Contractors who decorate streets, squares and garage floors need a mobile UV ground printer: a wheeled machine that prints full-colour pictures on the ground and leaves them dry enough to walk on. Stencils and paint take days, and printed film lifts under tyres. One operator sets the machine down, loads a picture, and lets it work along the ground by itself for any length. Dark asphalt calls for white ink under the four process colours.

The ground is dry but dusty and uneven, with hollows, joints and gentle ramps. The machine must hold still on a ramp if power fails, and an unplugged machine must still be movable by hand. People may walk up while it works, so it needs a stop both at the operator's place and on the printing side. Electrical equipment follows EN 60204-1.

Contractors repair their own machines, so wearing parts should be standard items. It is a middle-priced product: print quality comes first, but tooling must pay back at a small volume.

| Target | Value |
|---|---|
| Yearly volume | 100 |
| Printed width in one setting | at least 1.9 m |
| Output, cured | at least 10 m²/h |
| Overall width, depth, height | at most 2.8, 1.35, 1.5 m |
| Mass | at most 250 kg |
| Hollows the print must follow | 25 mm below wheel level |
| Print unit raised for travel | at least 80 mm above ground |
| Clearance under the rest | at least 20 mm |
| Ramp to climb and hold | 10 % |
| Error of advance between passes | at most 0.05 mm |
| Supply | 230 V single phase, 500 W |

## Design

The picture may be any length, but the machine may be only 1.35 m deep. A gantry over a standing frame would print less than that per setting, and every joint would have to be lined up again. So the machine itself is the long axis: it prints a strip, moves, and prints the next. That leaves a scan axis across the width and a lift for uneven ground.

**Keeping the wheels off the print**

A beam between the axles would send wheels over fresh ink. I hang the head in front and let the machine back away. The nozzles sit 400 mm ahead of the front axle, and the beam overhangs a base only 1600 mm wide.

I plan for 2100 mm of print, so that a 1.9 m picture can shift sideways when the machine stands slightly off. One lamp trails the head. A pass needs 35 mm of run-up, 2100 of print and 105 until the lamp has passed the last dots, so 2240 in all. A second lamp would allow printing both ways, but adds 80 W and weight on the carriage. With one, a sweep at 700 mm/s takes about 3.3 s, the return the same and the advance 0.4 s. Half a 25.4 mm swath per cycle gives 2.1 × 0.0127 / 7.0 s = 13.7 m²/h, which is enough if the ink cures at that speed.

**The scan axis**

A ball screw of this length loses. With 20 mm diameter and lead it must turn at 2100 rpm, and it would whip at roughly 450. A 15 mm toothed belt has no such limit. Carriage, lift, head and ink come to about 14.5 kg. Reaching 0.7 m/s in 35 mm takes 7 m/s², or 102 N, plus some 20 for belt, pulleys and rotor, and drag. A 200 W servo of 0.64 N m through 3:1 and a 20-tooth pulley gives 0.64 × 3 / 0.0159 = 121 N before losses. I count on 110 rated and 270 peak.

A pass ends 1120 mm from the middle and the limit trips at 1122 to 1124. Stopping before the buffer at 1140 takes up to 15.3 m/s², about 260 N with belt, pulleys and rotor: 4 % under the peak, before any delay. The switch's delay has to be worked out and the trip set to suit. If the servo fails, the rubber buffer meets about 4 J.

One size 30 rail with two short ball blocks carries everything. The beam is a 118 by 36 channel folded from 4 mm steel, bolted to three pads 768 mm apart. Sag is negligible; twist is the problem, because the head hangs far forward with about 22 N m. Over the overhang, channel and rail strip alone would let the nozzles drop about 1.1 mm, against a print gap of 2. A closed 40 mm tube behind each overhang brings that to about 0.2. Between pads, where there is no tube, the same sum gives about 0.6. The bolted rail, left out of these sums, helps, and the lift can correct the rest.

Rail and magnetic scale share one strip, milled flat after the beam has been welded and stress-relieved. Milling before welding would lose the flatness again.

**Advancing by a hair**

Two wheel motors could steer, but any difference between them skews the picture. One axle drives both front wheels. A closed-loop stepper works through a 10:1 reducer and a 2:1 belt; at 3200 steps a turn one step is 471 / 64,000 = 0.007 mm on the ground. The large pulley has 60 teeth, and its flange clears the floor by 25.5 mm. Seventy teeth would leave 17.5 and miss the limit.

On a 10 % ramp 225 kg needs 221 N, plus about 68 for rolling. The axle's rated 25 N m gives 25 / 0.075 = 333 N. The motor's 2 N m spring brake holds 2 × 20 / 0.075 = 533 N, and its hand lever frees the machine for pushing.

The far wheel is driven through 1.56 m of shaft. At 20 mm throughout, rolling drag would wind it up by about 0.24 mm at the tyre, and a change of drag by a fifth would cost 0.05. So the drive axle is 35 mm thick over its middle 1192 mm, which leaves 0.24 × (369 + 1192 × (20/35)⁴) / 1561 = 0.08 mm. Its ends stay at 20 mm, and with them bearings, wheels and pulley.

Nearly three quarters of the weight rests on the drive axle, some 810 N a wheel, acting 65.5 mm outside the bearing. That is 53 N m, or 68 MPa in the 20 mm ends. With one bearing at each end the axle would slope by 0.009 rad at the wheels. A second bearing 158.5 mm further in reduces this to about 0.003. The lighter trailing axle keeps one at each end, and 20 mm throughout. Wheels, pillow blocks, keys and belts are stock items.

The machine backs away from its print, and could back off a kerb. An ultrasonic sensor at each rear corner reads the floor 126 mm behind the line on which the trailing wheels stand. Where the floor lies more than 40 mm below wheel level, the feed stops. At 105 mm/s, the fastest feed, that leaves 1.2 s before a kerb square to the way. The sensors sit 104 mm further in than the wheels, so a kerb more than about 50° off square reaches a wheel first.

**Following the ground**

The lift is a bought screw module with two miniature rails. It lifts about 85 N and is rated for 200; its 2 mm lead holds the load without a brake. The head reaches 28 mm below wheel level, so with its 2 mm gap it prints in hollows 30 deep. Raised, its touch switches clear the ground by 101 mm. Two ultrasonic sensors read the floor, and the touch switches stop the scan if they meet something.

The lift plate sits on the slide's two dowels by a round hole and a slot, because the pitch of a bought slide is not mine to hold. For the same reason the module locates on the saddle with one round and one diamond pin.

**Making a hundred a year**

No press tool or mould pays back. The frame is sawn 40 mm tube. Skins are laser-cut and folded from 1.2 and 1.5 mm DC01, brackets mostly from S235 up to 6 mm. What is welded is powder-coated afterwards. Saddle, lift plate and head plate are milled from 6061-T6, where light weight and true faces count. Shafts, spacers and bearing cartridges are turned.

**Ink, wires and stopping**

Five bottles stand in a box ahead of the cabinet, each with a pump and filter. White is stirred and circulates through a small header beside the head. Tubes and cables rise through the deck, follow a drag chain of 50 mm bend radius and 1590 mm length, and hang in a free loop to the head. A clip on the lift module holds them where the loop begins. A magnetic cap fits the raised head for priming and cleaning.

One emergency stop sits on the console, one on the hood's end. Both open a two-channel relay: the drives brake, and 0.2 s later a contactor cuts drives, head, lamp and pumps.

**Putting it together**

Both axles go in from below through slots in the side walls. The beam follows, then rail, scan drive, saddle, lift and print unit. Ink rack and cabinet come next, with the electrics already wired on two plates; the hood closes last. The print housing draws off forwards with its tubes left on. Renewing the feed belt means dropping the drive axle; an easier way for contractors has yet to be found.

**Against the brief**

- Volume: it needs drilling jigs, but no press tool or mould; the jigs' pay-back at 100 a year isn't worked out yet.
- Printed width: met, 2.1 m.
- Output: 13.7 m²/h against 10 by calculation, but cure isn't shown: the lamp's dose at 700 mm/s has to be worked out and tested.
- White under colour: with two passes a strip, the nozzles nearest the wheels can lay white first; to be tested.
- Size: met, 1.23 m deep, 1.35 high and 2.59 wide at worst, when the carriage is on its buffer and the bottle box stands 92 mm past the hood.
- Mass: to be weighed. A piece-by-piece sum comes to about 225 kg, which leaves 25 for castors and edges.
- Hollows: met in depth, 30 mm against 25, but missed on slopes. The lift moves at 20 mm/s, so at 700 mm/s it could follow about 3 %; steeper ones need a slower sweep, and output falls. But the leading touch switch, 95 mm ahead of the nozzles and 1 mm below the head, stops the scan on rises over 1 % at a 2 mm gap. For 3 % the gap must grow to about 4 mm, and print quality be tested there. Raised head: met, 101 mm against 80. Clearance: met, 25.5 mm against 20.
- Ramp: met for drive and brake; at 250 kg the climb takes 321 N of 333 rated and 600 peak; grip on dusty ground is to be tested.
- Advance: to be tested, above all over joints, where drag jumps. The step is fine enough, and even drag repeats from step to step. Patchy ground may not, but with 0.08 mm of wind-up drag has to change by nearly two thirds to cost 0.05 mm. If joints cost more, the axle's ends must grow to 30 mm too, and bearings and wheels with them.
- Supply: 230 V met. Servo, lamp, PC, boards and pumps take about 350 W. At 85 % efficiency 500 W leaves some 75 for the two steppers. To be measured.
- EN 60204-1: to be tested.
- Stops: met for the operator. The printing side has one, 2.5 m from its far end; the risk assessment must say if that will do.
- Dust: the fan needs a filter, which isn't in the model yet; the ink's hold is to be tested.
- Cost: not costed.

Some weak spots remain. Solid axles run only straight, so turning the machine means lifting or scuffing one end. The head sweeps in the open, so the site needs a keep-clear strip, and the guarding still needs a risk assessment. A drop off a kerb, which the sensors can't prevent while the machine is pushed by hand or runs nearly along the kerb, and a door thrown hard against its stop are untested. The sensors must move out past the wheels, and pushing by hand needs a safeguard of its own.

Two more needs are missed. The model below has no parts for them, and both hold up its release:

1. The print unit must stop when it touches somebody. That takes pressure-sensitive edges on both flanks, wired to the stop relay, which yield further than the head runs on. From 700 mm/s braking alone takes 16 mm, and each 10 ms of delay adds 7. The delay, the edges' room beside lamp, sensors and bottle box, and a path for their leads past the full cable clip have to be worked out, and the run-on tested.
2. Nobody should have to lift some 50 kg to turn the machine. That takes braked swivel castors, jacked down at both ends; their jacks, room and mass have to be worked out.

design.py (build123d, millimetres) builds the pieces and their assembly, and ends with product, the parts list, where each made piece names the folder of its shop programs. Its other words: bodies: what moves as one, the first standing still; joins: how the copies of a body hold; joints: a tree, each at 0 in the pose drawn; stops: copies that meet at the end of a range; couples: gears, screws, belts and cables; rolls: how it runs on the floor; cables: drawn only; order: each copy with the way it comes from, and how far; show: about six seconds of the product at work; along: threaded on before the wire is fixed; yearly: how many are made in a year; spec: the ratings, loads, sizes and flows of such a product; drives: what moves each axis; tools: tool points with their payload; unit: two parts of one bought reducer or screw. Part 1 of 5:

FILE: design.py
"""Mobile UV ground printer. The rail runs along x above y = 0; the head hangs at -y, the operator stands at +y."""

import math
from typing import NamedTuple

from build123d import *


PX, NX, PY, NY, PZ, NZ = (1, 0, 0), (-1, 0, 0), (0, 1, 0), (0, -1, 0), (0, 0, 1), (0, 0, -1)
BOTH = (-1, 1)
CUT = Mode.SUBTRACT
PITCH = {3: 0.5, 4: 0.7, 5: 0.8, 6: 1, 8: 1.25, 10: 1.5, 12: 1, 18: 1, 22: 1}  # fine threads from M12 up
CLEAR = {3: 3.4, 4: 4.5, 5: 5.5, 6: 6.6, 8: 9, 10: 11}  # ISO 273, medium
CLINCH = {3: (4.2, 6.3, 1.5), 4: (5.4, 7.9, 2), 6: (8.7, 11, 4)}  # shank, body, height
DRILL_POINT, LEAD_IN = 140, 0.5


class Holes(NamedTuple):
    """Like holes. kind: drill, ream or tap; sink: a counterbore's diameter and depth."""

    points: list
    along: tuple
    d: float
    depth: float
    kind: str = "drill"
    blind: bool = False
    sink: tuple = ()

    @property
    def core(self):
        return {"drill": self.d, "ream": round(self.d - 0.2, 1), "tap": self.d - PITCH.get(self.d, 0)}[self.kind]

    @property
    def core_depth(self):
        return self.depth + self.blind * {"drill": 0, "ream": 0.5, "tap": math.ceil(3 * PITCH.get(self.d, 0))}[self.kind]


def about(size, middle=0):
    return middle - size / 2, middle + size / 2


def grid(dx, dy, x=0, y=0):
    """The corners of a rectangle about (x, y)."""
    return [(x + i * dx / 2, y + j * dy / 2) for i in BOTH for j in BOTH]


def row(pitch, count, middle=0):
    return [middle + pitch * (k - (count - 1) / 2) for k in range(count)]


def ring(d, count=4, start=45, x=0, y=0):
    turns = [math.radians(start + 360 * k / count) for k in range(count)]
    return [(x + d / 2 * math.cos(a), y + d / 2 * math.sin(a)) for a in turns]


# Sheet thicknesses
THIN, SHEET, PANEL, STRAP, PLATE, HEAVY = 1.2, 1.5, 2, 3, 4, 6

# Base
BASE_W, BASE_FRONT, BASE_BACK, SKIRT_Z, DECK_Z = 1600, 28, 868, 30, 390
ARCH_W, ARCH_Z, ARCH_R = 980, 145, 25
SLOT_XS, SLOT_Z, SLOT_W, SLOT_H = row(160, 10, 18), 284, 22, 82
INLET_X, INLET_Z, INLET_CUT, INLET_SCREWS = -318, 322, (27.5, 31.5), 36
INLET_COVER, INLET_DROP, INLET_POST, GLAND_D = 70, 11, 50, 16  # screwed cover over the inlet's terminals
TUBE, TUBE_WALL, TUBE_R = 40, 1.5, 3  # frame tube
SILL_X = BASE_W / 2 - SHEET - TUBE / 2
INNER_SILL_X = 620  # a second bearing at each drive wheel holds the axle straight against weight and belt
SILL_XS = [s * x for x in (SILL_X, INNER_SILL_X) for s in BOTH]
SILL_L = BASE_BACK - BASE_FRONT - 2 * SHEET
TOP_RAIL_L = BASE_W - 2 * SHEET
TOP_RAIL_Z = DECK_Z - SHEET - TUBE / 2
TOP_RAIL_YS = (BASE_FRONT + SHEET + TUBE / 2, 528, BASE_BACK - SHEET - TUBE / 2)
STRUT_X, STRUT_L, STUB_L = 58, TOP_RAIL_YS[1] - TOP_RAIL_YS[0] - TUBE, 80  # back the beam's middle pad
BIG_GROMMET, GROMMET, SMALL_GROMMET = (50, 44), (30, 24), (12, 8)  # hole, bore
TRUNK_AT, CHAIN_INLET, SERVO_INLET, STOP_INLET = (0, 655), (-360, 160), (-520, 160), (660, 160)  # cable holes in the deck
SIDE_INLET = (100, 365)
DROP_X, DROP_Z, DROP_INLET_Z = 740, 150, 205  # sensors at the rear corners stop the feed at a kerb

# Wheels and feed drive
WHEEL_D, WHEEL_W, WHEEL_X, AXLE_YS = 150, 36, 844, (132, 762)
AXLE_Z = WHEEL_D / 2
RIM_D, BOSS_D, BOSS_W = 100, 44, 44
AXLE_D, AXLE_L = 20, 2 * WHEEL_X + BOSS_W
AXLE_MIDDLE, AXLE_R = 35, 2  # the drive axle is thick between its inner bearings, against wind-up
AXLE_FIT, JOURNAL_L = AXLE_D - 0.04, 270  # both ends are ground f7 past bearings and pulley, and masked from the coat
KEY_W, KEY_L, KEY_SEAT, KEY_ROOM = 6, 28, 3.5, 2.8  # DIN 6885 A 6 x 6 x 28
# Stock drive wheels, each on a key that bears 50 N m. The cap seats on the axle's end and keeps the wheel against a spacer.
CAP_D, CAP_T = 32, 6
PILLOW_H, PILLOW_L, PILLOW_BOLTS, PILLOW_FOOT = 33.3, 127, 95, 14  # UCP204
INSERT_D, INSERT_SHORT, INSERT_LONG, GRUB_AT = 29.6, 12.7, 18.3, 13.5
GRUB_WAYS = [(x, y, 0) for x, y in ring(2, 3, 210)[:2]]
SPACER_D, SPACER_BORE, SPACER_X, WHEEL_PLAY = 25, AXLE_D + 0.1, SILL_X + INSERT_SHORT, 0.1
SPACER_L = WHEEL_X - BOSS_W / 2 - SPACER_X - WHEEL_PLAY
PAD_T, PAD_W, PAD_L = 15, 34, 130
PAD_Z = AXLE_Z + PILLOW_H
SILL_Z = PAD_Z + PAD_T + TUBE / 2
POST_L = TOP_RAIL_Z - SILL_Z - TUBE
FEED_X, FEED_Z = -696, 64  # reducer's face and axis
REDUCER_PILOT, REDUCER_CIRCLE, REDUCER_L, REDUCER_RATIO = 40, 52, 90, 10
NEMA23_HOLES, NEMA23_PILOT, NEMA23_L = 47.14, 38.1, 171

# HTD 5M belts and pulleys
BELT_PITCH, BELT_W, FEED_BELT_W, BELT_BACK, BELT_LAND, BELT_TOOTH = 5, 15, 25, 1.2, 0.57, 1.9
PULLEY_L, PULLEY_HUB, PULLEY_MIDDLE = 28, 8, 18
SHAFT_KEY, SHAFT_KEY_SEAT = (4, 20), 2.5  # DIN 6885 A 4 x 4 x 20
PULLEY_HUBS, PULLEY_KEYS, SET_SCREW_L = {12: 25, 14: 27, 20: 36}, {12: (SHAFT_KEY[0], 1.8), 14: (5, 2.3), 20: (KEY_W, KEY_ROOM)}, 6  # by bore
FEED_TEETH, SERVO_TEETH, SCAN_TEETH = (60, 30, 130), (60, 20, 90), (20, 20, 972)  # large pulley, small pulley, belt


def pitch_radius(teeth):
    return teeth * BELT_PITCH / math.tau


def centres(large, small, teeth):
    """The distance between two pulleys under a belt of so many teeth."""
    step = pitch_radius(large) - pitch_radius(small)
    free = BELT_PITCH * (teeth - (large + small) / 2)
    return (free + math.sqrt(free**2 - 8 * step**2)) / 4


FEED_Y = AXLE_YS[0] + math.sqrt(centres(*FEED_TEETH) ** 2 - (AXLE_Z - FEED_Z) ** 2)

# Beam and scan axis
RAIL_Z, RAIL_L, RAIL_W, RAIL_H, RAIL_WAIST, RAIL_SINK = 395, 2440, 28, 23, 20.5, 12  # low profile rail 30
RAIL_XS = row(80, 31)
BLOCK_H, BLOCK_W, BLOCK_L, BLOCK_HOLES, BLOCK_X = 42, 60, 69.5, 40, 37  # short blocks
BLOCK_SKIRT, BLOCK_THREAD, NIPPLE_Z = 10, 12, 34
STRIP_Y, STRIP_H = (-15, 25), 11.8  # one milled face carries rail and scale
BEAM_L, BEAM_D, BEAM_H = 2496, 36, 118
BEAM_Z = RAIL_Z - STRIP_H - BEAM_H / 2
RIB_XS = [s * x for s in BOTH for x in (57, 1005, 1115, (BEAM_L - PLATE) / 2)]
BEAM_PAD_XS, BEAM_PAD, BEAM_BOLTS = row(768, 3), (60, 100), grid(32, 60)
BEAM_PAD_T = BASE_FRONT + SHEET - BEAM_D / 2  # the pads reach through the skin to the frame
BRACE_X = (804, 1130)  # tubes behind the beam's overhangs take the head's twist
# A full pass ends at 1120 and the limits trip at 1122; from 700 mm/s the servo then stops within 18, where the buffers begin. They take 4 J in 7 more.
SCAN_STROKE, SCAN_SWEEP, SCAN_TRIP, CARRIAGE_X = 2280, 2240, 1122, 650
STOP_L, STOP_W, STOP_H, STOP_GRIP, BUFFER_D, BUFFER_Z, BUFFER_STUD = 24, 30, 68, 40, 25, 55, 18
SADDLE_L, TAIL_W, TAIL_Y = 120, 40, 100
BUFFER_L = (RAIL_L - SCAN_STROKE - SADDLE_L) / 2
SADDLE_Z, SADDLE_T = RAIL_Z + BLOCK_H, 20
SADDLE_TOP = SADDLE_Z + SADDLE_T
BELT_Y = 55
PULLEY_X, PULLEY_Z = centres(*SCAN_TEETH) / 2, SADDLE_TOP + BELT_BACK + pitch_radius(SCAN_TEETH[0])
SERVO_Z = PULLEY_Z + centres(*SERVO_TEETH)
SERVO_PILOT, SERVO_CIRCLE, SERVO_L, SERVO_FLANGE = 50, 70, 102, 7  # 60 mm servo flange
BRACKET_W, BRACKET_Y, BRACKET_Z, BRACKET_FOOT, BRACKET_BOLTS = 96, 120, 380, 294, grid(56, 40, 0, 326)
TAKE_UP, LUG = 8, (10, 20)  # a screw in a lug jacks the idler's cartridge along its slots
BEARING, BEARING_GRIP, BEARING_SEAT = (12, 28, 8), 0.01, 28.02  # 6001 on a ground k6 seat, bonded in its bore
SHAFT_SLIP, END_PLAY = 0.02, 0.2
CARTRIDGE_D, CARTRIDGE_L, CARTRIDGE_BORE, CARTRIDGE_FLANGE, CARTRIDGE_CIRCLE = 38, 45, 42, (60, 8), 48
SHAFT_NOSE = BRACKET_Y - BELT_Y + PULLEY_L - PULLEY_MIDDLE  # from the bracket's face
SHAFT_TAIL, COLLAR_D, FLAT, FLAT_L = HEAVY + 2 + PULLEY_L, 16, 0.8, 28
SHAFT_KEYS = ((SHAFT_NOSE - FLAT_L / 2, 1), (FLAT_L / 2 - SHAFT_TAIL, -1))  # place along the drive shaft, side
BELT_GUARD, BELT_GUARD_Z, GUARD_POST, GUARD_SCREWS = (110, 222), 527, 35, [(x, 24) for x in row(82, 2)]
NIP_W, NIP_Y, NIP_Z, NIP_SCREWS = 40, 41, 507, [(x, 518) for x in row(26, 2)]  # guard over each scan pulley
SCALE_L, SCALE_Y, SCALE_H, TAPE_Y, TAPE_T, READER_GAP = 2340, (15, 55), 6, 49, 1.4, 1
SCALE_SCREWS = [(x, 20) for x in row(320, 8)]
LIMIT_X, SWITCH_W, SWITCH_L, SWITCH_HOLES, SWITCH_GAP = 1154, 18, 46, 11, 2
LIMIT_Z = SADDLE_Z - PANEL - SWITCH_GAP - SWITCH_L + 5
SWITCH_LEAD = 6  # a switch may answer when the flag's edge is this far short of its axis
FLAG, FLAG_Y, FLAG_SCREWS = (2 * (LIMIT_X - SWITCH_LEAD - SCAN_TRIP), 30), 101, [(x, 93) for x in row(20, 2)]  # steel target over the switches

# Hood and drag chain
HOOD_L, HOOD_FRONT, HOOD_BACK, HOOD_TOP, HOOD_LIP, HOOD_FOOT, HOOD_NOTCH = 2500, -158, 197, 710, 520, 393, 8
HOOD_R = 6  # inside its two long folds
POST_XS, POST_W, POST_SCREW_ZS = (-740, -250, 250, 740), 30, (430, 670)
STIFFENER_H, STIFFENER_Z = 20, 600  # a tube above the lift; the bare lip stays 30 from the lift's cover
HOOD_STOP_AT = (20, 560)  # second emergency stop
CLEAT_SCREWS = [(45, z) for z in row(18, 2, 413)]  # carry the hood's ends on the beam
CHAIN_Y, CHAIN_W, CHAIN_H, CHAIN_R, LINK, CHAIN_LINKS, CHAIN_SCREWS = CHAIN_INLET[1], 50, 24, 50, 30, 8, 18
CHAIN_L = 53 * LINK  # its bend stays clear of the hood's end when the saddle is on the buffer
TRAY_X, TRAY_W, TRAY_H, TRAY_Z = (-290, 1180), 58, 25, 545  # the chain's upper run passes over the scan drive
CHAIN_Z = TRAY_Z + SHEET + CHAIN_H / 2
ARM_TOP = CHAIN_Z + 2 * CHAIN_R - CHAIN_H / 2
ARM_X, ARM_W, CHAIN_END_X = 5, 30, -4
ARM_SCREWS = [(x, 82) for x in row(16, 2, ARM_X)]
BRIDGE_AT, BRIDGE_SCREWS = (-40, 10), [(x, -13) for x in row(18, 2)]

# Carriage and lift; x from the carriage's middle
CLAMP_SCREWS, READER_SCREWS, READER_SINK = grid(26, 23, 0, BELT_Y), [(x, TAPE_Y) for x in row(12, 2)], (6, 4)
# The lift is a stock module: a grooved aluminium channel between two end plates. Its rails and screw lie under a cover, round which the slide's cheeks reach.
COLUMN_W, COLUMN_Y, COLUMN_FRONT, COLUMN_Z = 110, -52, -116, (192, 515)
COLUMN_T, COLUMN_WALL = 14, 12
COLUMN_FACE = COLUMN_Y - COLUMN_T
T_SLOT_Y, T_SLOT_MOUTH, T_SLOT_ROOM = -86, (8.2, 2.2), (16.5, 9)  # profile slot 8: width, depth
CLIP_D, CLIP_W, CLIP_T, CLIP_SCREW, CLIP_END = 16, 12, 1.4, 16, 22  # a P-clip in the slot grips the leads where their free loop begins
LOOP_X, LOOP_Z = COLUMN_W / 2 + CLIP_T + CLIP_D / 2, 497
HAMMER_W, HAMMER_L, HAMMER_T, HAMMER_NECK = 7.8, 16, 4.2, 1.6  # hammer nut M5 for slot 8
COLUMN_SCREW_X, DOWEL_X = 32, 48
DOWEL_D, DOWEL_L, DOWEL_GRIP = 5, 20, 11  # pressed into the saddle: a round dowel locates the column and a diamond pin clocks it
DIAMOND_D, DIAMOND_LAND, DIAMOND_ANGLE = 4.96, 1.5, 60  # its head; the lands face up and down, square to the line of the two pins
END_T, END_FRONT, FOOT_HEEL = 10, -125, 10
SCREW_Y, LIFT_RAIL_X, LIFT_RAIL = -96, 18, (12, 8)  # the screw's axis; miniature rails 12
SLIDE_MID, SLIDE_L, SLIDE_BACK, SLIDE_T, SLIDE_GAP = 262, 100, -90, 12, 1
SLIDE_Z = about(60, SLIDE_MID)  # its body inside the channel
SLIDE_X = COLUMN_W / 2 + SLIDE_GAP + SLIDE_T / 2
NEMA17_PILOT, SCREW_L, SCREW_LEAD = 22, 340, 2
LIFT_RANGE = (COLUMN_Z[0] - SLIDE_Z[0], 90)  # follows the ground from 30 below the wheels to 100 above
LIFT_Y, LIFT_T, LIFT_TOP, LIFT_NECK = -132, 8, 470, 100
LIFT_FACE = LIFT_Y - LIFT_T
SLIDE_SCREWS, SLIDE_DOWELS = grid(2 * SLIDE_X, 80, 0, SLIDE_MID), [(s * SLIDE_X, SLIDE_MID) for s in BOTH]
# On the slide's two dowels, ISO 2338 5 m6, a reamed hole locates the lift plate and a slot in line with it clocks it; both are masked from the coat
DOWEL_SLIP, DOWEL_SLOT_L = 5.05, 7  # hole H7, the slot's width +-0.02

# Head
HEAD_W, HEAD_Z, HEAD_FRONT, HEAD_STEP, TOWER_FRONT, TOWER_TOP = 160, 12, -326, 152, -216, 328
HEAD_OUTLINE = ((TOWER_FRONT, TOWER_TOP), (TOWER_FRONT, HEAD_STEP), (HEAD_FRONT, HEAD_STEP), (HEAD_FRONT, HEAD_Z))
PRINT_GAP = 2
PRINT_HEIGHT = PRINT_GAP - HEAD_Z  # of the lift, over level ground
HEAD_IN = HEAD_W - 2 * SHEET
LIFT_W = HEAD_IN - 2  # the housing slides over it with 1 of play a side, and is screwed to its face by lugs
HEAD_FLOOR = HEAD_Z + LIFT_T
NOZZLE_X, NOZZLE_Y, NOZZLE_PLATE, NOZZLE_RECESS, SWATH = 24, -268, (54, 48), 0.5, 25.4
HEAD_RIB_XS, HEAD_RIB_YS, HEAD_RIB_ZS = row(104, 2), (-222, -170), (45, 88)
HEAD_FLANGE, HEAD_H, DAMPER_H = (82, 56), 30, 54
HEAD_SCREWS = [(NOZZLE_X + x, NOZZLE_Y + y) for x, y in ((-36, -20), (-36, 20), (36, 0))]
# The print head lies against two pins and a cam screw, which squares its rows to the scan
DATUM_D, DATUM_L, SKEW_D, SKEW_THROW = 3, 12, 8, 0.5
DATUM_PINS = [(NOZZLE_X + 30, NOZZLE_Y - (HEAD_FLANGE[1] + DATUM_D) / 2), (NOZZLE_X - (HEAD_FLANGE[0] + DATUM_D) / 2, NOZZLE_Y)]
SKEW_AT = (NOZZLE_X - 30, NOZZLE_Y - (HEAD_FLANGE[1] + SKEW_D) / 2)
FEELERS, FEELER_OUT = [(x, NOZZLE_Y) for x in row(142, 2)], 1  # touch switches before and behind the nozzles
KEEPERS, KEEPER = [(NOZZLE_X, y) for y in row(84, 2, NOZZLE_Y)], (16, 2)  # seats of the steel discs that the cap's magnets hold to
DAMPER_XS, LASER_AT = row(10, 6), (-60, -300)
FLOOR_SCREW_XS, FLOOR_DOWEL_XS = row(60, 3), row(90, 2)
CHEEK_LUG, CHEEK_LUG_HOLE, CHEEK_SCREW_ZS = (16, 16), 9, (88, 196)
CHEEK_SCREWS = [(s * (HEAD_IN / 2 - CHEEK_LUG_HOLE), LIFT_Y, z) for s in BOTH for z in CHEEK_SCREW_ZS]
SIDE_PITCH, SIDE_Y, SIDE_Z = 20, -162, 125
SIDE_NUTS = [(y, SIDE_Z) for y in row(SIDE_PITCH, 2, SIDE_Y)]
TOWER_HOLE_Y, SENSOR_HOLE = -176, (-48, 262)
HEAD_BOARD, HEAD_BOARD_Z = (120, 90), 190
SENSOR_OUT, SENSOR_DROP = 20, 35
LAMP_W, LAMP_L, LAMP_H, LAMP_X, LAMP_Y, LAMP_Z = 34, 90, 130, 104, -222, 16
LAMP_SCREW_ZS = (108, 132)
LAMP_SEAMS, LAMP_KNOB, LAMP_KNOB_Z = (8, 120), (18, 12), 98  # from the lamp's underside
LAMP_FAN, LAMP_FAN_T, LAMP_FAN_SCREWS, LAMP_GUARD_T = 30, 10, grid(24, 24), 1
LAMP_SOCKETS, LAMP_SOCKET_H, PLUG_RING, PLUG_RISE, PLUG_REACH = [(0, y) for y in row(68, 2)], 10, (3.5, 12), 23, 18  # GX12: M12 x 1
BOX_W, BOX_D, BOX_Y, BOX_Z, BOX_SEAM = 122, 136, -246, (182, 318), 232
HEADER_D, HEADER_H, HEADER_YS = 52, 152, row(62, 2)
SUCTION_X, SUCTION_Z, SUCTION_MOTOR = 113, 90, (42, 55)  # the cap's pump hangs beside the head's back, on a tab
PUMP_TAB, TAB_Y = (74, 30), LIFT_Y - 6
HOSE_PARK, BARB_L = (147, TAB_Y, SUCTION_Z), 18  # the barb that keeps the pump's hose

# Head cap
HEAD_CAP, HEAD_CAP_H, CAP_FLARE, CAP_SEAT_Y = (159, 130), 28, 12, -7.5  # the flared walls lead the head in from 4 aside
CAP_SEAT, CAP_SUMP, CAP_PORT_Z = (60, 104, 10), (25, 8), 4.5
MAGNET, MAGNET_SUNK, MAGNETS = (15, 5), 2, [(0, y - NOZZLE_Y) for _, y in KEEPERS]
SEAL_T, SEAL_W, SEAL_MARGIN = 5, 6, 2

# Cabinet
CAB_W, CAB_BACK, CAB_FRONT, SHELF_Z, RIM_Z, RIM_END, RIM_R = 850, 508, BASE_BACK, 1115, 1165, 788, 12
CONSOLE_X, CONSOLE_TOP, SLOPE = -47, 1352, 37
RIDGE_Y = CAB_FRONT - (CONSOLE_TOP - SHELF_Z) / math.tan(math.radians(SLOPE))
CAB_IN = CAB_W / 2 - THIN
CAB_BOLT_X, CAB_BOLT_YS = 360, row(105, 3)
CAB_BOLTS = [(s * CAB_BOLT_X, (CAB_BACK + CAB_FRONT) / 2 + y) for s in BOTH for y in CAB_BOLT_YS]
VENT_AT, VENT_D, FAN, FAN_HOLES = (185, 1258), 105, 120, 105
SIDE_HOLE, CHEEK_HOLE, STOP_AT, PUMP_HOLE = (578, 1242), (676, 1172), (735, 1160), (28, 610)
SCREEN_X, SCREEN_UP, BEZEL, BEZEL_T, DISPLAY = 219, 195, (346, 273), 4, (272, 205)  # up: along the slope
SCREEN_CUT, SCREEN_SCREWS = (312, 240), grid(330, 257)
PC_DEPTH, FAN_T, GUARD_T = 48, 25, 2
KEYBOARD, KEYBOARD_AT, MOUSE_AT, HEAD_CAP_AT = (345, 135), (-228, 792), (-178, 655), (-318, 615)
BUTTON_X, BUTTON_UP, BUTTON_HOLE = -4, 81, 22.3  # IEC 60947-5-1
DOOR_Z, DOOR_EDGE, DOOR_GAP, DOOR_T = (440, 1070), 379, 3, 20
DOOR_W, DOOR_H = DOOR_EDGE - DOOR_GAP / 2, DOOR_Z[1] - DOOR_Z[0]
DOOR_X = DOOR_EDGE - DOOR_W / 2
PIVOT_X, PIVOT_Y, DOOR_SWING = 367, CAB_FRONT - DOOR_T / 2, 105
DOOR_RAIL, STAY_R, STAY_PIN_ANGLE, PIN_HEAD = (35, 5), 85, 13, 10
STAY_PIN = ring(2 * STAY_R, 1, STAY_PIN_ANGLE)[0]
LOCK_X, LOCK_Z, LOCK_PLATE, LOCK_PEG, LOCK_SQUARE = -63, 720, (38, 118), 60, 7
MULLION_W, MULLION_D, MULLION_Y = 60, 25, CAB_FRONT - DOOR_T - 2 * PANEL
CAM_Y = MULLION_Y - 0.6
GUIDE_REACH, GUIDE_ZS, GUIDE_Y = TRUNK_AT[1] - CAB_BACK - THIN, (510, 777, 1022), 440  # harness guides
UNDER_DECK = DECK_Z - SHEET - GUIDE_REACH
MOUNT_X, MOUNT_Z, MOUNT, BOSS_H = 205, 755, (320, 540), 15  # mounting plates
MOUNT_Y = CAB_BACK + THIN + BOSS_H + PANEL
MOUNT_SCREWS = grid(MOUNT[0] - 24, MOUNT[1] - 24)

# Electrics on the mounting plates
DIN_V, DIN_L, DIN_SCREWS = 190, 310, row(296, 2)
DIN_UNITS = {  # place, width, depth
    "Breaker": (122, 36, 52), "Contactor": (77, 45, 62), "Safety relay": (38, 22.5, 82), "Lamp relay": (13, 17.5, 52),
    "Terminal row": (-26, 50, 32), "PC supply": (-76, 40, 72), "Head supply": (-121, 40, 72),
}
SUPPLY, SUPPLY_STEP, SUPPLY_HOLES, SUPPLY_VS = (215, 115, 30), 18, (150, 50), (-40, -175)
SUPPLY_SCREWS = [p for v in SUPPLY_VS for p in grid(*SUPPLY_HOLES, 0, v)]
FILTER_AT, FILTER, EARTH_AT, EARTH_BAR = (90, 80), (50, 64, 36), (-60, 80), (12, 70, 12)
DRIVER, DRIVER_US, DRIVER_V = (76, 104, 34), row(98, 3), -165
EAR = 7  # from a unit's end to the screw in its ear
MAIN_BOARD, MAIN_AT, PUMP_BOARD, PUMP_BOARD_AT = (180, 120), (30, 165), (130, 80), (40, 10)
PUMP_SOCKETS, PUMP_SUPPLY, PUMP_LINK = [(x, -33) for x in row(13, 8)], (-44, 32), (42, 33)
BOARD_T, BOARD_RIM, PILLAR_H, SOCKET_H = 1.6, 5, 10, 12

# Ink box
INK_X, INK_FRONT, INK_TOP, LID_H, LID_SLOPE = (-420, 50), 268, 655, 18, 24
BOTTLE_XS, BOTTLE_Y, BOTTLE_D, BOTTLE_H = row(86, 5, -190), 440, 76, 190
STIRRER = (24, 28)
RACK_X, RACK_Y, RACK_TOP = (-412, 32), (385, 495), 490
RACK_SCREWS = [(x, 368) for x in row(258, 2, -190)]
PUMP_Z, PUMP_HOLES, FILTER_H = 450, 44, 50
LID_W, LID_D = INK_X[1] - INK_X[0] + 4 * THIN, 276  # 1.2 of play a side
LEDGE_Y, LEDGE_W, LID_STOP, LID_SCREWS = -98, 24, (120, 12), [(x, 0) for x in row(300, 2)]
BREATHER, INK_OUTLET = (488, 590), (-138, 305)

# Drilled, reamed and tapped holes; each origin is that of its piece
TUBE_VENT = [Holes([(0, TUBE / 2, 0)], NY, 4, TUBE_WALL)]
PAD_HOLES = [Holes([(0, s * PILLOW_BOLTS / 2, 0) for s in BOTH], PZ, 10, PAD_T, "tap")]
BEAM_PAD_HOLES = [Holes([(x, 0, z) for x, z in BEAM_BOLTS], PY, 8, BEAM_PAD_T, "tap")]
AXLE_KEY_X = FEED_X - HEAVY - 1 - KEY_L / 2
AXLE_KEY_XS = (-WHEEL_X, AXLE_KEY_X, WHEEL_X)
AXLE_HOLES = [Holes([(0, 0, s * AXLE_L / 2)], (0, 0, -s), 8, 22, "tap", True) for s in BOTH]
FEED_BRACKET_HOLES = [Holes([(FEED_X, y, z) for y, z in ring(REDUCER_CIRCLE, y=FEED_Z)], NX, CLEAR[5], HEAVY)]
STOP_SCREWS = [(STOP_L / 2 + 2, s * 9) for s in BOTH]
STRIP_HOLES = [
    Holes([(x, 0, 0) for x in RAIL_XS], NZ, 8, STRIP_H, "tap"),
    Holes([(x, y, 0) for x, y in SCALE_SCREWS], NZ, 4, STRIP_H, "tap"),
    Holes([(s * (RAIL_L / 2 + x), y, 0) for s in BOTH for x, y in STOP_SCREWS], NZ, 5, STRIP_H, "tap"),
]
STOP_HOLES = [
    Holes([(x, y, STOP_H) for x, y in STOP_SCREWS], NZ, CLEAR[5], STOP_H, sink=(9, STOP_H - STOP_GRIP)),
    Holes([(0, 0, BUFFER_Z)], PX, 6, STOP_L, "tap"),
    Holes([(0, 0, NIPPLE_Z)], PX, 10, 10, blind=True),  # room for the block's grease nipple
]
BRACKET_HOLES = [Holes([(x, BEAM_D / 2, z) for x, z in BRACKET_BOLTS], PY, 6, HEAVY, "tap"), Holes([(x, BRACKET_Y, z) for x, z in NIP_SCREWS], PY, 4, HEAVY, "tap")]
LIMIT_HOLES = {s: Holes([(x, BRACKET_Y, LIMIT_Z) for x in row(SWITCH_HOLES, 2, s * (LIMIT_X - PULLEY_X))], PY, 3, HEAVY, "tap") for s in BOTH}
SERVO_BRACKET_HOLES = [*BRACKET_HOLES, LIMIT_HOLES[-1], Holes([(x, BRACKET_Y, BELT_GUARD_Z + z) for x, z in GUARD_SCREWS], PY, 3, HEAVY, "tap")]
IDLER_BRACKET_HOLES = [*BRACKET_HOLES, LIMIT_HOLES[1]]
LUG_HOLES = [Holes([(0, -CARTRIDGE_FLANGE[1] / 2, 0)], PX, 4, HEAVY, "tap")]
PIVOT_HOLES = [Holes([(s * (PIVOT_X - x), -y, 0) for s in BOTH for x, y in ((0, 0), STAY_PIN)], PZ, 5, DOOR_RAIL[1], "tap")]
CLEAT_HOLES = [Holes([(-PLATE / 2, y, z) for y, z in CLEAT_SCREWS], PX, 4, PLATE, "tap")]
CARTRIDGE_HOLES = [Holes([(x, y, 0) for x, y in ring(CARTRIDGE_CIRCLE)], PZ, 5, CARTRIDGE_FLANGE[1], "tap")]
SCALE_HOLES = [Holes([(x, y, SCALE_H) for x, y in SCALE_SCREWS], NZ, CLEAR[4], SCALE_H)]
POST_HOLES = [Holes([(0, HOOD_BACK - THIN, z) for z in POST_SCREW_ZS], NY, 4, PLATE, "tap")]
TRAY_BRACKET_HOLES = [Holes([(0, y, TRAY_Z) for y in row(CHAIN_SCREWS, 2, CHAIN_Y)], NZ, 4, PLATE, "tap")]
ARM_HOLES = [Holes([(CHAIN_END_X, y, ARM_TOP) for y in row(CHAIN_SCREWS, 2, CHAIN_Y)], NZ, 4, PLATE, "tap")]
BLOCK_SCREWS = grid(2 * BLOCK_X, BLOCK_HOLES)
SADDLE_MID = SADDLE_Z + SADDLE_T / 2
SADDLE_HOLES = [
    Holes([(x, y, SADDLE_TOP) for x, y in BLOCK_SCREWS], NZ, CLEAR[8], SADDLE_T),
    Holes([(x, y, SADDLE_TOP) for x, y in READER_SCREWS], NZ, CLEAR[3], SADDLE_T, sink=READER_SINK),
    Holes([(x, y, SADDLE_TOP) for x, y in CLAMP_SCREWS + FLAG_SCREWS], NZ, 4, SADDLE_T, "tap"),
    Holes([(BRIDGE_AT[0] + x, BRIDGE_AT[1] + y, SADDLE_TOP) for x, y in BRIDGE_SCREWS], NZ, 4, SADDLE_T, "tap"),
    Holes([(x, y, SADDLE_TOP) for x, y in ARM_SCREWS], NZ, 5, SADDLE_T, "tap"),
    Holes([(s * COLUMN_SCREW_X, COLUMN_Y, SADDLE_MID) for s in BOTH], PY, 6, 16, "tap", True),
    Holes([(s * DOWEL_X, COLUMN_Y, SADDLE_MID) for s in BOTH], PY, 4.98, 12, "ream", True),
]
END_SCREWS = grid(COLUMN_W - COLUMN_WALL, 50, 0, (COLUMN_Y + COLUMN_FRONT) / 2)
COVER_SCREW_XS, COVER_SCREW_ZS = row(70, 2), (COLUMN_Z[0] - END_T / 2, COLUMN_Z[1] + END_T / 2)
HOME_Y = COLUMN_FRONT + 10
HOME_TARGET = (SLIDE_X, HOME_Y, SLIDE_MID + SLIDE_L / 2)  # a steel screw's head under the switch
HOME_Z = HOME_TARGET[2] + LIFT_RANGE[1] + SWITCH_GAP + SWITCH_L
LIFT_STOP = (COLUMN_SCREW_X, COLUMN_FACE, SLIDE_Z[1] + LIFT_RANGE[1] + 5)  # a screw's head ends the stroke
COLUMN_HOLES = [
    Holes([(s * COLUMN_SCREW_X, COLUMN_FACE, SADDLE_MID) for s in BOTH], PY, CLEAR[6], COLUMN_T, sink=(11, 6.5)),
    Holes([(s * DOWEL_X, COLUMN_Y, SADDLE_MID) for s in BOTH], NY, DOWEL_SLIP, 10, "ream", True),
    Holes([(COLUMN_W / 2, y, HOME_Z) for y in row(SWITCH_HOLES, 2, HOME_Y)], NX, 3, COLUMN_WALL, "tap"),
    Holes([LIFT_STOP], PY, 6, COLUMN_T, "tap"),
]
END_HOLES = {side: [Holes([(x, END_FRONT, side * END_T / 2) for x in COVER_SCREW_XS], PY, 4, 8, "tap", True)] for side in BOTH}
SLIDE_HOLES = [
    Holes([(0, SCREW_Y, SLIDE_Z[1])], NZ, 10.2, SLIDE_Z[1] - SLIDE_Z[0]),
    Holes([HOME_TARGET], NZ, 5, 14, "tap", True),
    Holes([(x, LIFT_Y, z) for x, z in SLIDE_SCREWS], PY, 5, 15, "tap", True),
    Holes([(x, LIFT_Y, z) for x, z in SLIDE_DOWELS], PY, 4.98, 13, "ream", True),
]


def board_holes(size, x=0, y=0):
    return grid(size[0] - 2 * BOARD_RIM, size[1] - 2 * BOARD_RIM, x, y)


def ear_holes(size, x=0, y=0):
    return [(x, y + s * (size[1] / 2 + EAR)) for s in BOTH]


LIFT_MID = LIFT_Y - LIFT_T / 2
FLOOR_SCREWS = [(x, LIFT_MID) for x in FLOOR_SCREW_XS] + [(x, y) for x in HEAD_RIB_XS for y in HEAD_RIB_YS]
RIB_SCREWS = [(x, LIFT_Y, z) for x in HEAD_RIB_XS for z in HEAD_RIB_ZS]
HEAD_RIB_HOLES = [Holes([(0, y, HEAD_FLOOR) for y in HEAD_RIB_YS], PZ, 4, 11, "tap", True), Holes([(0, LIFT_FACE, z) for z in HEAD_RIB_ZS], NY, 4, 11, "tap", True)]
LIFT_DOWEL_HOLE = Holes([(x, LIFT_FACE, z) for x, z in SLIDE_DOWELS[:1]], PY, DOWEL_SLIP, LIFT_T, "ream")
LIFT_HOLES = [
    Holes(RIB_SCREWS, NY, CLEAR[4], LIFT_T),
    Holes([(x, LIFT_FACE, z) for x, z in SLIDE_SCREWS], PY, CLEAR[5], LIFT_T),
    Holes([(x, LIFT_FACE, z) for x, z in board_holes(HEAD_BOARD, 0, HEAD_BOARD_Z)], PY, 3, LIFT_T, "tap"),
    Holes([(x, LIFT_MID, HEAD_FLOOR) for x in FLOOR_SCREW_XS], PZ, 4, 11, "tap", True),
    Holes([(x, LIFT_MID, HEAD_FLOOR) for x in FLOOR_DOWEL_XS], PZ, DATUM_D - 0.02, 8, "ream", True),
    Holes(CHEEK_SCREWS, NY, CLEAR[5], LIFT_T),
]
CHEEK_LUG_HOLES = [Holes([(CHEEK_LUG_HOLE, 0, 0)], NY, 4, HEAVY, "tap")]
HEAD_PLATE_HOLES = [
    Holes([(x, y, HEAD_Z) for x, y in HEAD_SCREWS], PZ, 3, LIFT_T, "tap"),
    Holes([(*LASER_AT, HEAD_Z)], PZ, 12, LIFT_T, "tap"),
    Holes([(*SKEW_AT, HEAD_Z)], PZ, 4, LIFT_T, "tap"),
    Holes([(x, y, HEAD_Z) for x, y in FEELERS], PZ, 6, LIFT_T, "tap"),
    Holes([(x, y, HEAD_Z) for x, y in DATUM_PINS], PZ, DATUM_D - 0.02, LIFT_T, "ream"),
    Holes([(x, LIFT_MID, HEAD_Z) for x in FLOOR_DOWEL_XS], PZ, DATUM_D + 0.05, LIFT_T, "ream"),
    Holes([(x, y, HEAD_Z) for x, y in FLOOR_SCREWS], PZ, CLEAR[4], LIFT_T, sink=(8, 4.5)),
]
CAP_PORT = (0, CAP_SEAT[1] / 2, CAP_PORT_Z)
CAP_SEAT_HOLES = [Holes([CAP_PORT], NY, 4.2, 42, blind=True), Holes([CAP_PORT], NY, 5, 7, "tap", True)]  # the port runs into the sump
POWER_SCREWS = [*[(u, DIN_V) for u in DIN_SCREWS], *ear_holes(FILTER, *FILTER_AT), *ear_holes(EARTH_BAR, *EARTH_AT)]
DRIVER_SCREWS = [p for u in DRIVER_US for p in ear_holes(DRIVER, u, DRIVER_V)]
PILLARS = [*board_holes(MAIN_BOARD, *MAIN_AT), *board_holes(PUMP_BOARD, *PUMP_BOARD_AT)]
RACK_NUTS = [(x, RACK_Y[0] + SHEET, PUMP_Z) for middle in BOTTLE_XS for x in row(PUMP_HOLES, 2, middle)]
PUMP_TAB_HOLES = [Holes([(x, TAB_Y, SUCTION_Z) for x in row(PUMP_HOLES, 2, SUCTION_X)], PY, 3, PLATE, "tap"), Holes([HOSE_PARK], PY, 5, PLATE, "tap")]


# Features


def seat(origin, z=PZ, x=None):
    """A place whose z axis points along z."""
    return Location(Plane(origin, x_dir=x or (PY if abs(tuple(z)[0]) > 0.9 else PX), z_dir=z))


def across(y):
    """A sketch plane with x and z at that y; it extrudes toward -y."""
    return Plane.XZ.offset(-y)


def block(x, y, z, mode=Mode.ADD):
    with Locations((sum(x) / 2, sum(y) / 2, sum(z) / 2)):
        Box(abs(x[1] - x[0]), abs(y[1] - y[0]), abs(z[1] - z[0]), mode=mode)


def pegs(points, along, d, length, mode=Mode.ADD):
    with Locations(*[seat(p, along) for p in points]):
        Cylinder(d / 2, length, align=(Align.CENTER, Align.CENTER, Align.MIN), mode=mode)


def barrel(d, z0, z1, mode=Mode.ADD, at=((0, 0),)):
    pegs([(x, y, z0) for x, y in at], PZ, d, z1 - z0, mode)


def circles(points, d, mode=Mode.ADD):
    with Locations(*points):
        Circle(d / 2, mode=mode)


def outline(*corners):
    Polygon(*(corners if sum(a[0] * b[1] - a[1] * b[0] for a, b in zip(corners, corners[1:] + corners[:1])) > 0 else corners[::-1]), align=None)


def drill(table):
    for holes in table:
        pegs(holes.points, holes.along, holes.d, holes.depth, CUT)
        if holes.sink:
            pegs(holes.points, holes.along, *holes.sink, CUT)
        if holes.blind:
            pegs(holes.points, holes.along, holes.core, holes.core_depth, CUT)
            with Locations(*[seat(p, holes.along) * Pos(0, 0, holes.core_depth) for p in holes.points]):
                Cone(holes.core / 2, 0, holes.core / 2 / math.tan(math.radians(DRILL_POINT / 2)), align=(Align.CENTER, Align.CENTER, Align.MIN), mode=CUT)


def rims(part, d):
    """The circular edges of that diameter."""
    return [e for e in part.edges().filter_by(GeomType.CIRCLE) if abs(e.radius - d / 2) < 1e-3]


def folded(t, *corners, radius=None):
    """The section of a folded sheet. The metal lies left of the line through the corners; the inside radius is t unless given."""
    points, radius = [Vector(*p) for p in corners], radius or t
    ways = [(b - a).normalized() for a, b in zip(points, points[1:])]
    lefts = [Vector(-w.Y, w.X) for w in ways]
    shifts = [lefts[0], *[(a + b) / (1 + a.dot(b)) for a, b in zip(lefts, lefts[1:])], lefts[-1]]
    others = [p + s * t for p, s in zip(points, shifts)]
    with BuildSketch(mode=Mode.PRIVATE) as section:
        outline(*[(p.X, p.Y) for p in points + others[::-1]])
        for k, (a, b) in enumerate(zip(ways, ways[1:]), 1):
            outer, inner = (points[k], others[k]) if a.cross(b).Z > 0 else (others[k], points[k])
            fillet(section.vertices().sort_by_distance(inner)[0], radius)
            fillet(section.vertices().sort_by_distance(outer)[0], radius + t)
    return section.sketch


def pan(length, width, height, t, open_end=False, flare=0):
    """A tray on z = 0 with its flanges folded up and its corners relieved; they lean out by flare degrees."""
    x, y, relief, lean = length / 2, width / 2, 2 * t + 0.5, height * math.tan(math.radians(flare))
    extrude(Plane.XZ * folded(t, (-x - lean, height), (-x, 0), (x, 0), (x + lean, height)), y - relief, both=True)
    end = [(y - relief, 0)] if open_end else [(y, 0), (y + lean, height)]
    extrude(Plane.YZ * folded(t, (-y - lean, height), (-y, 0), *end), x - relief, both=True)


def on_lid():
    """The middle of the ink lid's top; z points into the box."""
    a = math.radians(LID_SLOPE)
    return seat((sum(INK_X) / 2, CAB_BACK, INK_TOP), (0, math.sin(a), -math.cos(a)), NX) * Pos(0, -LID_D / 2)


def on_slope(x, up, out=0):
    """A place on the console; z points at the operator."""
    a = math.radians(SLOPE)
    return seat((x, CAB_FRONT, SHELF_Z), (0, math.sin(a), math.cos(a)), NX) * Pos(0, up, out)


# Base


def square_tube(length, width=TUBE):
    with BuildPart() as tube:
        with BuildSketch():
            RectangleRounded(width, TUBE, TUBE_R)
            RectangleRounded(width - 2 * TUBE_WALL, TUBE - 2 * TUBE_WALL, TUBE_R - TUBE_WALL, mode=CUT)
        extrude(amount=length / 2, both=True)
        drill(TUBE_VENT)
    return tube.part


def make_sill():
    return square_tube(SILL_L)


def make_frame_post():
    return square_tube(POST_L)


def make_top_rail():
    return square_tube(TOP_RAIL_L)


def make_frame_strut():
    return square_tube(STRUT_L)


def make_stub_post():
    return square_tube(STUB_L)


def make_bearing_pad():
    with BuildPart() as pad:
        with BuildSketch():
            RectangleRounded(PAD_W, PAD_L, 4)
        extrude(amount=PAD_T)
        drill(PAD_HOLES)
    return pad.part


def make_beam_pad(stock=0):
    with BuildPart() as pad:
        with BuildSketch(across(BEAM_PAD_T)):
            RectangleRounded(*BEAM_PAD, 4)
        extrude(amount=BEAM_PAD_T + stock)
        drill(BEAM_PAD_HOLES)
    return pad.part


def make_base_shell():
    with BuildPart() as shell:
        extrude(Plane.YZ * folded(SHEET, (BASE_BACK, SKIRT_Z), (BASE_BACK, DECK_Z), (BASE_FRONT, DECK_Z), (BASE_FRONT, SKIRT_Z)), BASE_W / 2, both=True)
        with BuildSketch(across(BASE_BACK)) as arch:
            with Locations((0, ARCH_Z / 2)):
                Rectangle(ARCH_W, ARCH_Z)
            Rectangle(BASE_W, 2 * SKIRT_Z)
            fillet([v for v in arch.vertices() if abs(v.X) < ARCH_W / 2 + 1], ARCH_R)
        extrude(amount=BASE_BACK, mode=CUT)
        with BuildSketch(across(BASE_BACK)):
            with Locations(*[(x, SLOT_Z) for x in SLOT_XS]):
                SlotOverall(SLOT_H, SLOT_W, rotation=90)
            with Locations((INLET_X, INLET_Z)):
                RectangleRounded(*INLET_CUT, 2)
            circles([(x, INLET_Z) for x in row(INLET_SCREWS, 2, INLET_X)], CLEAR[3])
            circles([(s * DROP_X + x, DROP_Z) for s in BOTH for x in row(SIDE_PITCH, 2)], CLEAR[4])
            circles([(s * DROP_X, DROP_INLET_Z) for s in BOTH], SMALL_GROMMET[0])
        extrude(amount=SHEET, mode=CUT)
        with BuildSketch(across(BASE_FRONT + SHEET)):
            for x, side in zip(BEAM_PAD_XS, (-1, 0, 1)):  # the outer windows run out to the edge
                with Locations((x + 5 * side, BEAM_Z)):
                    RectangleRounded(BEAM_PAD[0] + 1 + 10 * abs(side), BEAM_PAD[1] + 1, 4)
        extrude(amount=SHEET, mode=CUT)
        with BuildSketch(Plane.XY.offset(DECK_Z)):
            circles([TRUNK_AT, CHAIN_INLET, SERVO_INLET], BIG_GROMMET[0])
            circles([INK_OUTLET], GROMMET[0])
            circles([STOP_INLET], SMALL_GROMMET[0])
            circles(CAB_BOLTS, CLINCH[6][0])
            circles(RACK_SCREWS, CLINCH[4][0])
        extrude(amount=-SHEET, mode=CUT)
    return shell.part


def make_base_side():
    with BuildPart() as side:
        with BuildSketch(Plane.YZ) as face:
            with Locations(((BASE_FRONT + BASE_BACK) / 2, (SKIRT_Z + DECK_Z - SHEET) / 2)):
                Rectangle(SILL_L, DECK_Z - SHEET - SKIRT_Z)
            fillet(face.vertices().group_by(Axis.Y)[-1], SHEET)
            with Locations(*[(y, SKIRT_Z) for y in AXLE_YS]):  # the axles are lifted in from below
                SlotCenterToCenter(2 * (AXLE_Z - SKIRT_Z), 32, rotation=90, mode=CUT)
            circles([SIDE_INLET], SMALL_GROMMET[0], CUT)
        extrude(amount=SHEET / 2, both=True)
    return side.part


def axle_bar(middle, key_xs):
    with BuildPart() as axle:
        Cylinder(AXLE_FIT / 2, AXLE_L)
        Cylinder(middle / 2, AXLE_L - 2 * JOURNAL_L)
        if middle > AXLE_D:
            fillet([e for e in rims(axle, AXLE_FIT) if abs(e.arc_center.Z) < AXLE_L / 2 - 1], AXLE_R)
        drill(AXLE_HOLES)
        with BuildSketch(across(AXLE_D / 2)):
            with Locations(*[(0, x) for x in key_xs]):
                SlotOverall(KEY_L, KEY_W, rotation=90)
        extrude(amount=KEY_SEAT, mode=CUT)
    return axle.part


def make_axle():
    return axle_bar(AXLE_MIDDLE, AXLE_KEY_XS)


def make_trailing_axle():
    return axle_bar(AXLE_D, AXLE_KEY_XS[::2])


def make_wheel_spacer():
    with BuildPart() as spacer:
        barrel(SPACER_D, 0, SPACER_L)
        Hole(SPACER_BORE / 2)
        chamfer(spacer.edges().group_by(Axis.Z)[0], LEAD_IN)
    return spacer.part


def make_wheel_cap():
    with BuildPart() as cap:
        barrel(CAP_D, 0, CAP_T)
        chamfer(cap.edges().sort_by(Axis.Z)[-1], 1)
        Hole(CLEAR[8] / 2)
    return cap.part


def make_feed_bracket():
    with BuildPart() as bracket:
        extrude(Plane.XZ * folded(HEAVY, (FEED_X, FEED_Z - 30), (FEED_X, PAD_Z), (-SILL_X - PAD_W / 2, PAD_Z)), PAD_L / 2, both=True)
        with BuildSketch(Plane.XY.offset(PAD_Z)):
            with Locations(*[(-SILL_X, y) for y in row(PILLOW_BOLTS, 2)]):
                SlotCenterToCenter(8, CLEAR[10], rotation=90)  # belt tension
        extrude(amount=-HEAVY, mode=CUT)
        with BuildSketch(Plane.YZ.offset(FEED_X)):
            circles([(0, FEED_Z)], REDUCER_PILOT + 0.4)
        extrude(amount=-HEAVY, mode=CUT)
        drill(FEED_BRACKET_HOLES)
    return bracket.part


def make_inlet_cover():
    with BuildPart() as cover:
        pan(INLET_COVER, INLET_COVER, INLET_POST + 1, THIN)
        barrel(GLAND_D + 0.3, 0, THIN, CUT, [(0, INLET_DROP)])
        barrel(CLEAR[3], 0, THIN, CUT, [(x, INLET_DROP) for x in row(INLET_SCREWS, 2)])
    return cover.part


# Beam and hood


def make_beam():
    y, z = BEAM_D / 2, BEAM_H / 2
    with BuildPart() as beam:
        extrude(Plane.YZ * folded(PLATE, (-y, -z), (y, -z), (y, z), (-y, z)), BEAM_L / 2, both=True)
        with BuildSketch(across(y)):
            circles([(pad + x, up) for pad in BEAM_PAD_XS for x, up in BEAM_BOLTS], CLEAR[8])
            circles([(s * PULLEY_X + x, up - BEAM_Z) for s in BOTH for x, up in BRACKET_BOLTS], CLEAR[6])
        extrude(amount=PLATE, mode=CUT)
    return beam.part


def make_beam_rib():
    with BuildPart() as rib:
        with BuildSketch(Plane.YZ) as face:
            with Locations((-PLATE / 2, 0)):
                Rectangle(BEAM_D - PLATE, BEAM_H - 2 * PLATE)
            chamfer(face.vertices().group_by(Axis.X)[-1], 5)
        extrude(amount=PLATE / 2, both=True)
    return rib.part


def make_beam_brace():
    return square_tube(BRACE_X[1] - BRACE_X[0])


def make_rail_strip():
    with BuildPart() as strip:
        block(about(BEAM_L), STRIP_Y, (-STRIP_H, 0))
        drill(STRIP_HOLES)
    return strip.part

def make_end_stop():
    with BuildPart() as stop:
        block((0, STOP_L), about(STOP_W), (0, STOP_H))
        fillet(stop.edges().filter_by(Axis.X), 1)
        drill(STOP_HOLES)
    return stop.part


def pulley_bracket(top, servo):
    y = BEAM_D / 2
    with BuildPart() as bracket:
        extrude(Plane.YZ * folded(HEAVY, (BRACKET_Y, top), (BRACKET_Y, BRACKET_Z), (y, BRACKET_Z), (y, BRACKET_FOOT)), BRACKET_W / 2, both=True)
        with BuildSketch(across(BRACKET_Y + HEAVY)):
            if servo:
                circles([(0, PULLEY_Z)], BEARING[1] - 4)
                circles(ring(CARTRIDGE_CIRCLE, y=PULLEY_Z), CLEAR[5])
                with Locations((0, SERVO_Z)):
                    SlotCenterToCenter(4, SERVO_PILOT + 0.5, rotation=90)  # belt tension
                with Locations(*ring(SERVO_CIRCLE, y=SERVO_Z)):
                    SlotCenterToCenter(4, CLEAR[5], rotation=90)
            else:
                with Locations((0, PULLEY_Z)):
                    SlotCenterToCenter(TAKE_UP, BEARING[1] - 8)
                with Locations(*ring(CARTRIDGE_CIRCLE, y=PULLEY_Z)):
                    SlotCenterToCenter(TAKE_UP, CLEAR[5])
        extrude(amount=HEAVY, mode=CUT)
        drill(SERVO_BRACKET_HOLES if servo else IDLER_BRACKET_HOLES)
    return bracket.part


def make_servo_bracket():
    return pulley_bracket(636, True)


def make_idler_bracket():
    return pulley_bracket(528, False)


def make_tension_lug():
    with BuildPart() as lug:
        block((0, HEAVY), (-LUG[0], 0), about(LUG[1]))
        drill(LUG_HOLES)
    return lug.part


def make_bracket_gusset():
    y, z = BEAM_D / 2 + HEAVY, BRACKET_Z - HEAVY
    with BuildPart() as gusset:
        with BuildSketch(Plane.YZ):
            outline((y, z - 45), (y + 6, z - 45), (BRACKET_Y - 8, z - 6), (BRACKET_Y - 8, z), (y + 7, z), (y, z - 7))
        extrude(amount=PLATE / 2, both=True)
    return gusset.part


def make_belt_guard():
    with BuildPart() as guard:
        pan(*BELT_GUARD, GUARD_POST, THIN)
        barrel(CLEAR[3], 0, THIN, CUT, GUARD_SCREWS)
    return guard.part


def make_pulley_guard():
    with BuildPart() as guard:
        extrude(Plane.YZ * folded(THIN, (NIP_Y, SADDLE_Z), (NIP_Y, NIP_Z), (BRACKET_Y, NIP_Z), (BRACKET_Y, NIP_Z + 19)), NIP_W / 2, both=True)
        pegs([(x, BRACKET_Y, z) for x, z in NIP_SCREWS], NY, CLEAR[4], THIN, CUT)
    return guard.part


def make_bearing_cartridge():
    with BuildPart() as cartridge:
        barrel(CARTRIDGE_FLANGE[0], 0, CARTRIDGE_FLANGE[1])
        barrel(CARTRIDGE_D, 0, CARTRIDGE_L)
        fillet(min(rims(cartridge, CARTRIDGE_D), key=lambda e: e.arc_center.Z), 1)
        barrel(BEARING_SEAT, 0, CARTRIDGE_BORE + END_PLAY, CUT)
        Hole(BEARING[1] / 2 - 2)
        chamfer(min(rims(cartridge, BEARING_SEAT), key=lambda e: e.arc_center.Z), LEAD_IN)
        drill(CARTRIDGE_HOLES)
    return cartridge.part


def pulley_shaft(tail):
    d, _, width = BEARING
    with BuildPart() as shaft:
        barrel(d - SHAFT_SLIP, -tail, SHAFT_NOSE)
        barrel(d + BEARING_GRIP, 0, CARTRIDGE_BORE)
        chamfer([shaft.edges().filter_by(GeomType.CIRCLE).sort_by(Axis.Z)[k] for k in (0, -1)], LEAD_IN)
        barrel(COLLAR_D, width, CARTRIDGE_BORE - width)
        block((d / 2 - FLAT, d), about(d), (SHAFT_NOSE - FLAT_L, SHAFT_NOSE), CUT)
        if tail:
            block((d / 2 - FLAT, d), about(d), (-tail, FLAT_L - tail), CUT)
            for z, side in SHAFT_KEYS:
                with BuildSketch(across(side * d / 2)):
                    with Locations((0, z)):
                        SlotOverall(*SHAFT_KEY[::-1], rotation=90)
                extrude(amount=side * SHAFT_KEY_SEAT, mode=CUT)
    return shaft.part


def make_drive_shaft():
    return pulley_shaft(SHAFT_TAIL)


def make_idler_shaft():
    return pulley_shaft(0)


def make_scale_bar():
    with BuildPart() as bar:
        block(about(SCALE_L), SCALE_Y, (0, SCALE_H))
        drill(SCALE_HOLES)
    return bar.part


def make_hood_post():
    y, z = HOOD_BACK - THIN, HOOD_TOP - THIN
    with BuildPart() as post:
        extrude(Plane.YZ * folded(PLATE, (y - 75, DECK_Z), (y, DECK_Z), (y, z), (y - 22, z)), POST_W / 2, both=True)
        drill(POST_HOLES)
    return post.part


def make_tray_bracket():
    y = HOOD_BACK - THIN - PLATE
    with BuildPart() as bracket:
        extrude(Plane.YZ * folded(PLATE, (y, TRAY_Z - 40), (y, TRAY_Z), (CHAIN_Y - TRAY_W / 2, TRAY_Z)), POST_W / 2, both=True)
        drill(TRAY_BRACKET_HOLES)
    return bracket.part


def make_hood_cleat():
    y, clear = BEAM_D / 2, BLOCK_W / 2 + 3  # the blocks slide off the rail past it
    with BuildPart() as cleat:
        with BuildSketch(Plane.YZ) as face:
            outline((y, 320), (y + 6, 320), (clear + 24, BRACKET_Z - 10), (clear + 24, 432), (clear, 432), (clear, BRACKET_Z), (y, BRACKET_Z))
            fillet(face.vertices(), 2)
        extrude(amount=PLATE / 2, both=True)
        drill(CLEAT_HOLES)
    return cleat.part


def make_chain_tray():
    y = TRAY_W / 2
    with BuildPart() as tray:
        extrude(Plane.YZ.offset(TRAY_X[0]) * folded(SHEET, (-y, TRAY_H), (-y, 0), (y, 0), (y, TRAY_H)), TRAY_X[1] - TRAY_X[0])
        barrel(CLEAR[4], 0, SHEET, CUT, [(x, side) for x in POST_XS[1:] for side in row(CHAIN_SCREWS, 2)])
    return tray.part


def make_hood():
    with BuildPart() as hood:
        extrude(Plane.YZ * folded(THIN, (HOOD_BACK, HOOD_FOOT), (HOOD_BACK, HOOD_TOP), (HOOD_FRONT, HOOD_TOP), (HOOD_FRONT, HOOD_LIP), radius=HOOD_R), HOOD_L / 2, both=True)
        pegs([(x, HOOD_BACK, z) for x in POST_XS for z in POST_SCREW_ZS], NY, CLEAR[4] + 0.5, THIN, CUT)
    return hood.part


def make_hood_stiffener():
    return square_tube(HOOD_L - 2 * THIN, STIFFENER_H)


def hood_end(stop):
    front, back, top, lip = HOOD_FRONT + THIN, HOOD_BACK - THIN, HOOD_TOP - THIN, HOOD_LIP
    with BuildPart() as end:
        with BuildSketch(Plane.YZ) as face:
            outline((back, HOOD_FOOT), (back, top), (front, top), (front, lip), (HOOD_NOTCH, lip), (HOOD_NOTCH, HOOD_FOOT))
            fillet([v for v in face.vertices() if v.Y < lip + 1], THIN)
            fillet(face.vertices().group_by(Axis.Y)[-1], HOOD_R)
            circles(CLEAT_SCREWS, CLEAR[4] + 0.5, CUT)
            if stop:
                circles([HOOD_STOP_AT], BUTTON_HOLE, CUT)
        extrude(amount=THIN / 2, both=True)
    return end.part


def make_hood_end():
    return hood_end(False)


def make_hood_stop_end():
    return hood_end(True)


# Carriage and lift


def make_saddle():
    x, tail, y = SADDLE_L / 2, TAIL_W / 2, BLOCK_W / 2
    with BuildPart() as saddle:
        with BuildSketch(Plane.XY.offset(SADDLE_Z)) as face:
            half = [(x, COLUMN_Y), (x, y), (tail, y), (tail, TAIL_Y)]
            outline(*half, *[(-a, b) for a, b in half[::-1]])
            fillet(face.vertices(), 7)
        extrude(amount=SADDLE_T)
        drill(SADDLE_HOLES)
    return saddle.part


def make_chain_arm():
    y, z = TAIL_Y + PLATE, ARM_TOP - PLATE
    with BuildPart() as arm:
        extrude(Plane.YZ.offset(ARM_X) * folded(PLATE, (y - 31, SADDLE_TOP), (y, SADDLE_TOP), (y, z), (CHAIN_Y + CHAIN_W / 2, z)), ARM_W / 2, both=True)
        barrel(CLEAR[5], SADDLE_TOP, SADDLE_TOP + PLATE, CUT, ARM_SCREWS)
        drill(ARM_HOLES)
    return arm.part


def make_scan_flag():
    with BuildPart() as flag:
        with BuildSketch():
            with Locations((0, FLAG_Y)):
                RectangleRounded(*FLAG, 2)
            circles(FLAG_SCREWS, CLEAR[4], CUT)
        extrude(amount=-PANEL)
    return flag.part


def cable_eye(reach, holes=()):
    """A foot on z = 0 and an eye for a grommet above it."""
    y = STRAP / 2
    with BuildPart() as eye:
        extrude(Plane.YZ * folded(STRAP, (-22, 0), (y, 0), (y, reach)), 18, both=True)
        pegs([(0, -y, reach)], PY, BIG_GROMMET[0] + 16, STRAP)
        pegs([(0, -y, reach)], PY, BIG_GROMMET[0], STRAP, CUT)
        if holes:
            barrel(CLEAR[4], 0, STRAP, CUT, holes)
    return eye.part


def make_cable_bridge():
    return cable_eye(CHAIN_Z + 2 * CHAIN_R - SADDLE_TOP, BRIDGE_SCREWS)


def make_harness_guide():
    return cable_eye(GUIDE_REACH)


def make_lift_plate():
    shoulder = TOWER_TOP - SHEET
    with BuildPart() as plate:
        with BuildSketch(across(LIFT_Y)) as face:
            half = [(LIFT_W / 2, HEAD_FLOOR), (LIFT_W / 2, shoulder), (LIFT_NECK / 2, shoulder + 30), (LIFT_NECK / 2, LIFT_TOP)]
            outline(*half, *[(-x, z) for x, z in half[::-1]])
            fillet([v for v in face.vertices() if v.Y > shoulder + 1], 10)
            with Locations(SLIDE_DOWELS[1]):
                SlotOverall(DOWEL_SLOT_L, DOWEL_SLIP, mode=CUT)
        extrude(amount=LIFT_T)
        drill([LIFT_DOWEL_HOLE, *LIFT_HOLES])
    return plate.part


def make_head_plate():
    with BuildPart() as plate:
        block(about(LIFT_W), (HEAD_FRONT + SHEET + 1, LIFT_Y + 3), (HEAD_Z, HEAD_FLOOR))
        fillet(plate.edges().filter_by(Axis.Z), 2)
        with BuildSketch(Plane.XY.offset(HEAD_Z)):
            with Locations((NOZZLE_X, NOZZLE_Y)):
                RectangleRounded(NOZZLE_PLATE[0] + 1, NOZZLE_PLATE[1] + 1, 7)
        extrude(amount=LIFT_T, mode=CUT)
        pegs([(x, y, HEAD_Z) for x, y in KEEPERS], PZ, *KEEPER, CUT)
        drill(HEAD_PLATE_HOLES)
    return plate.part
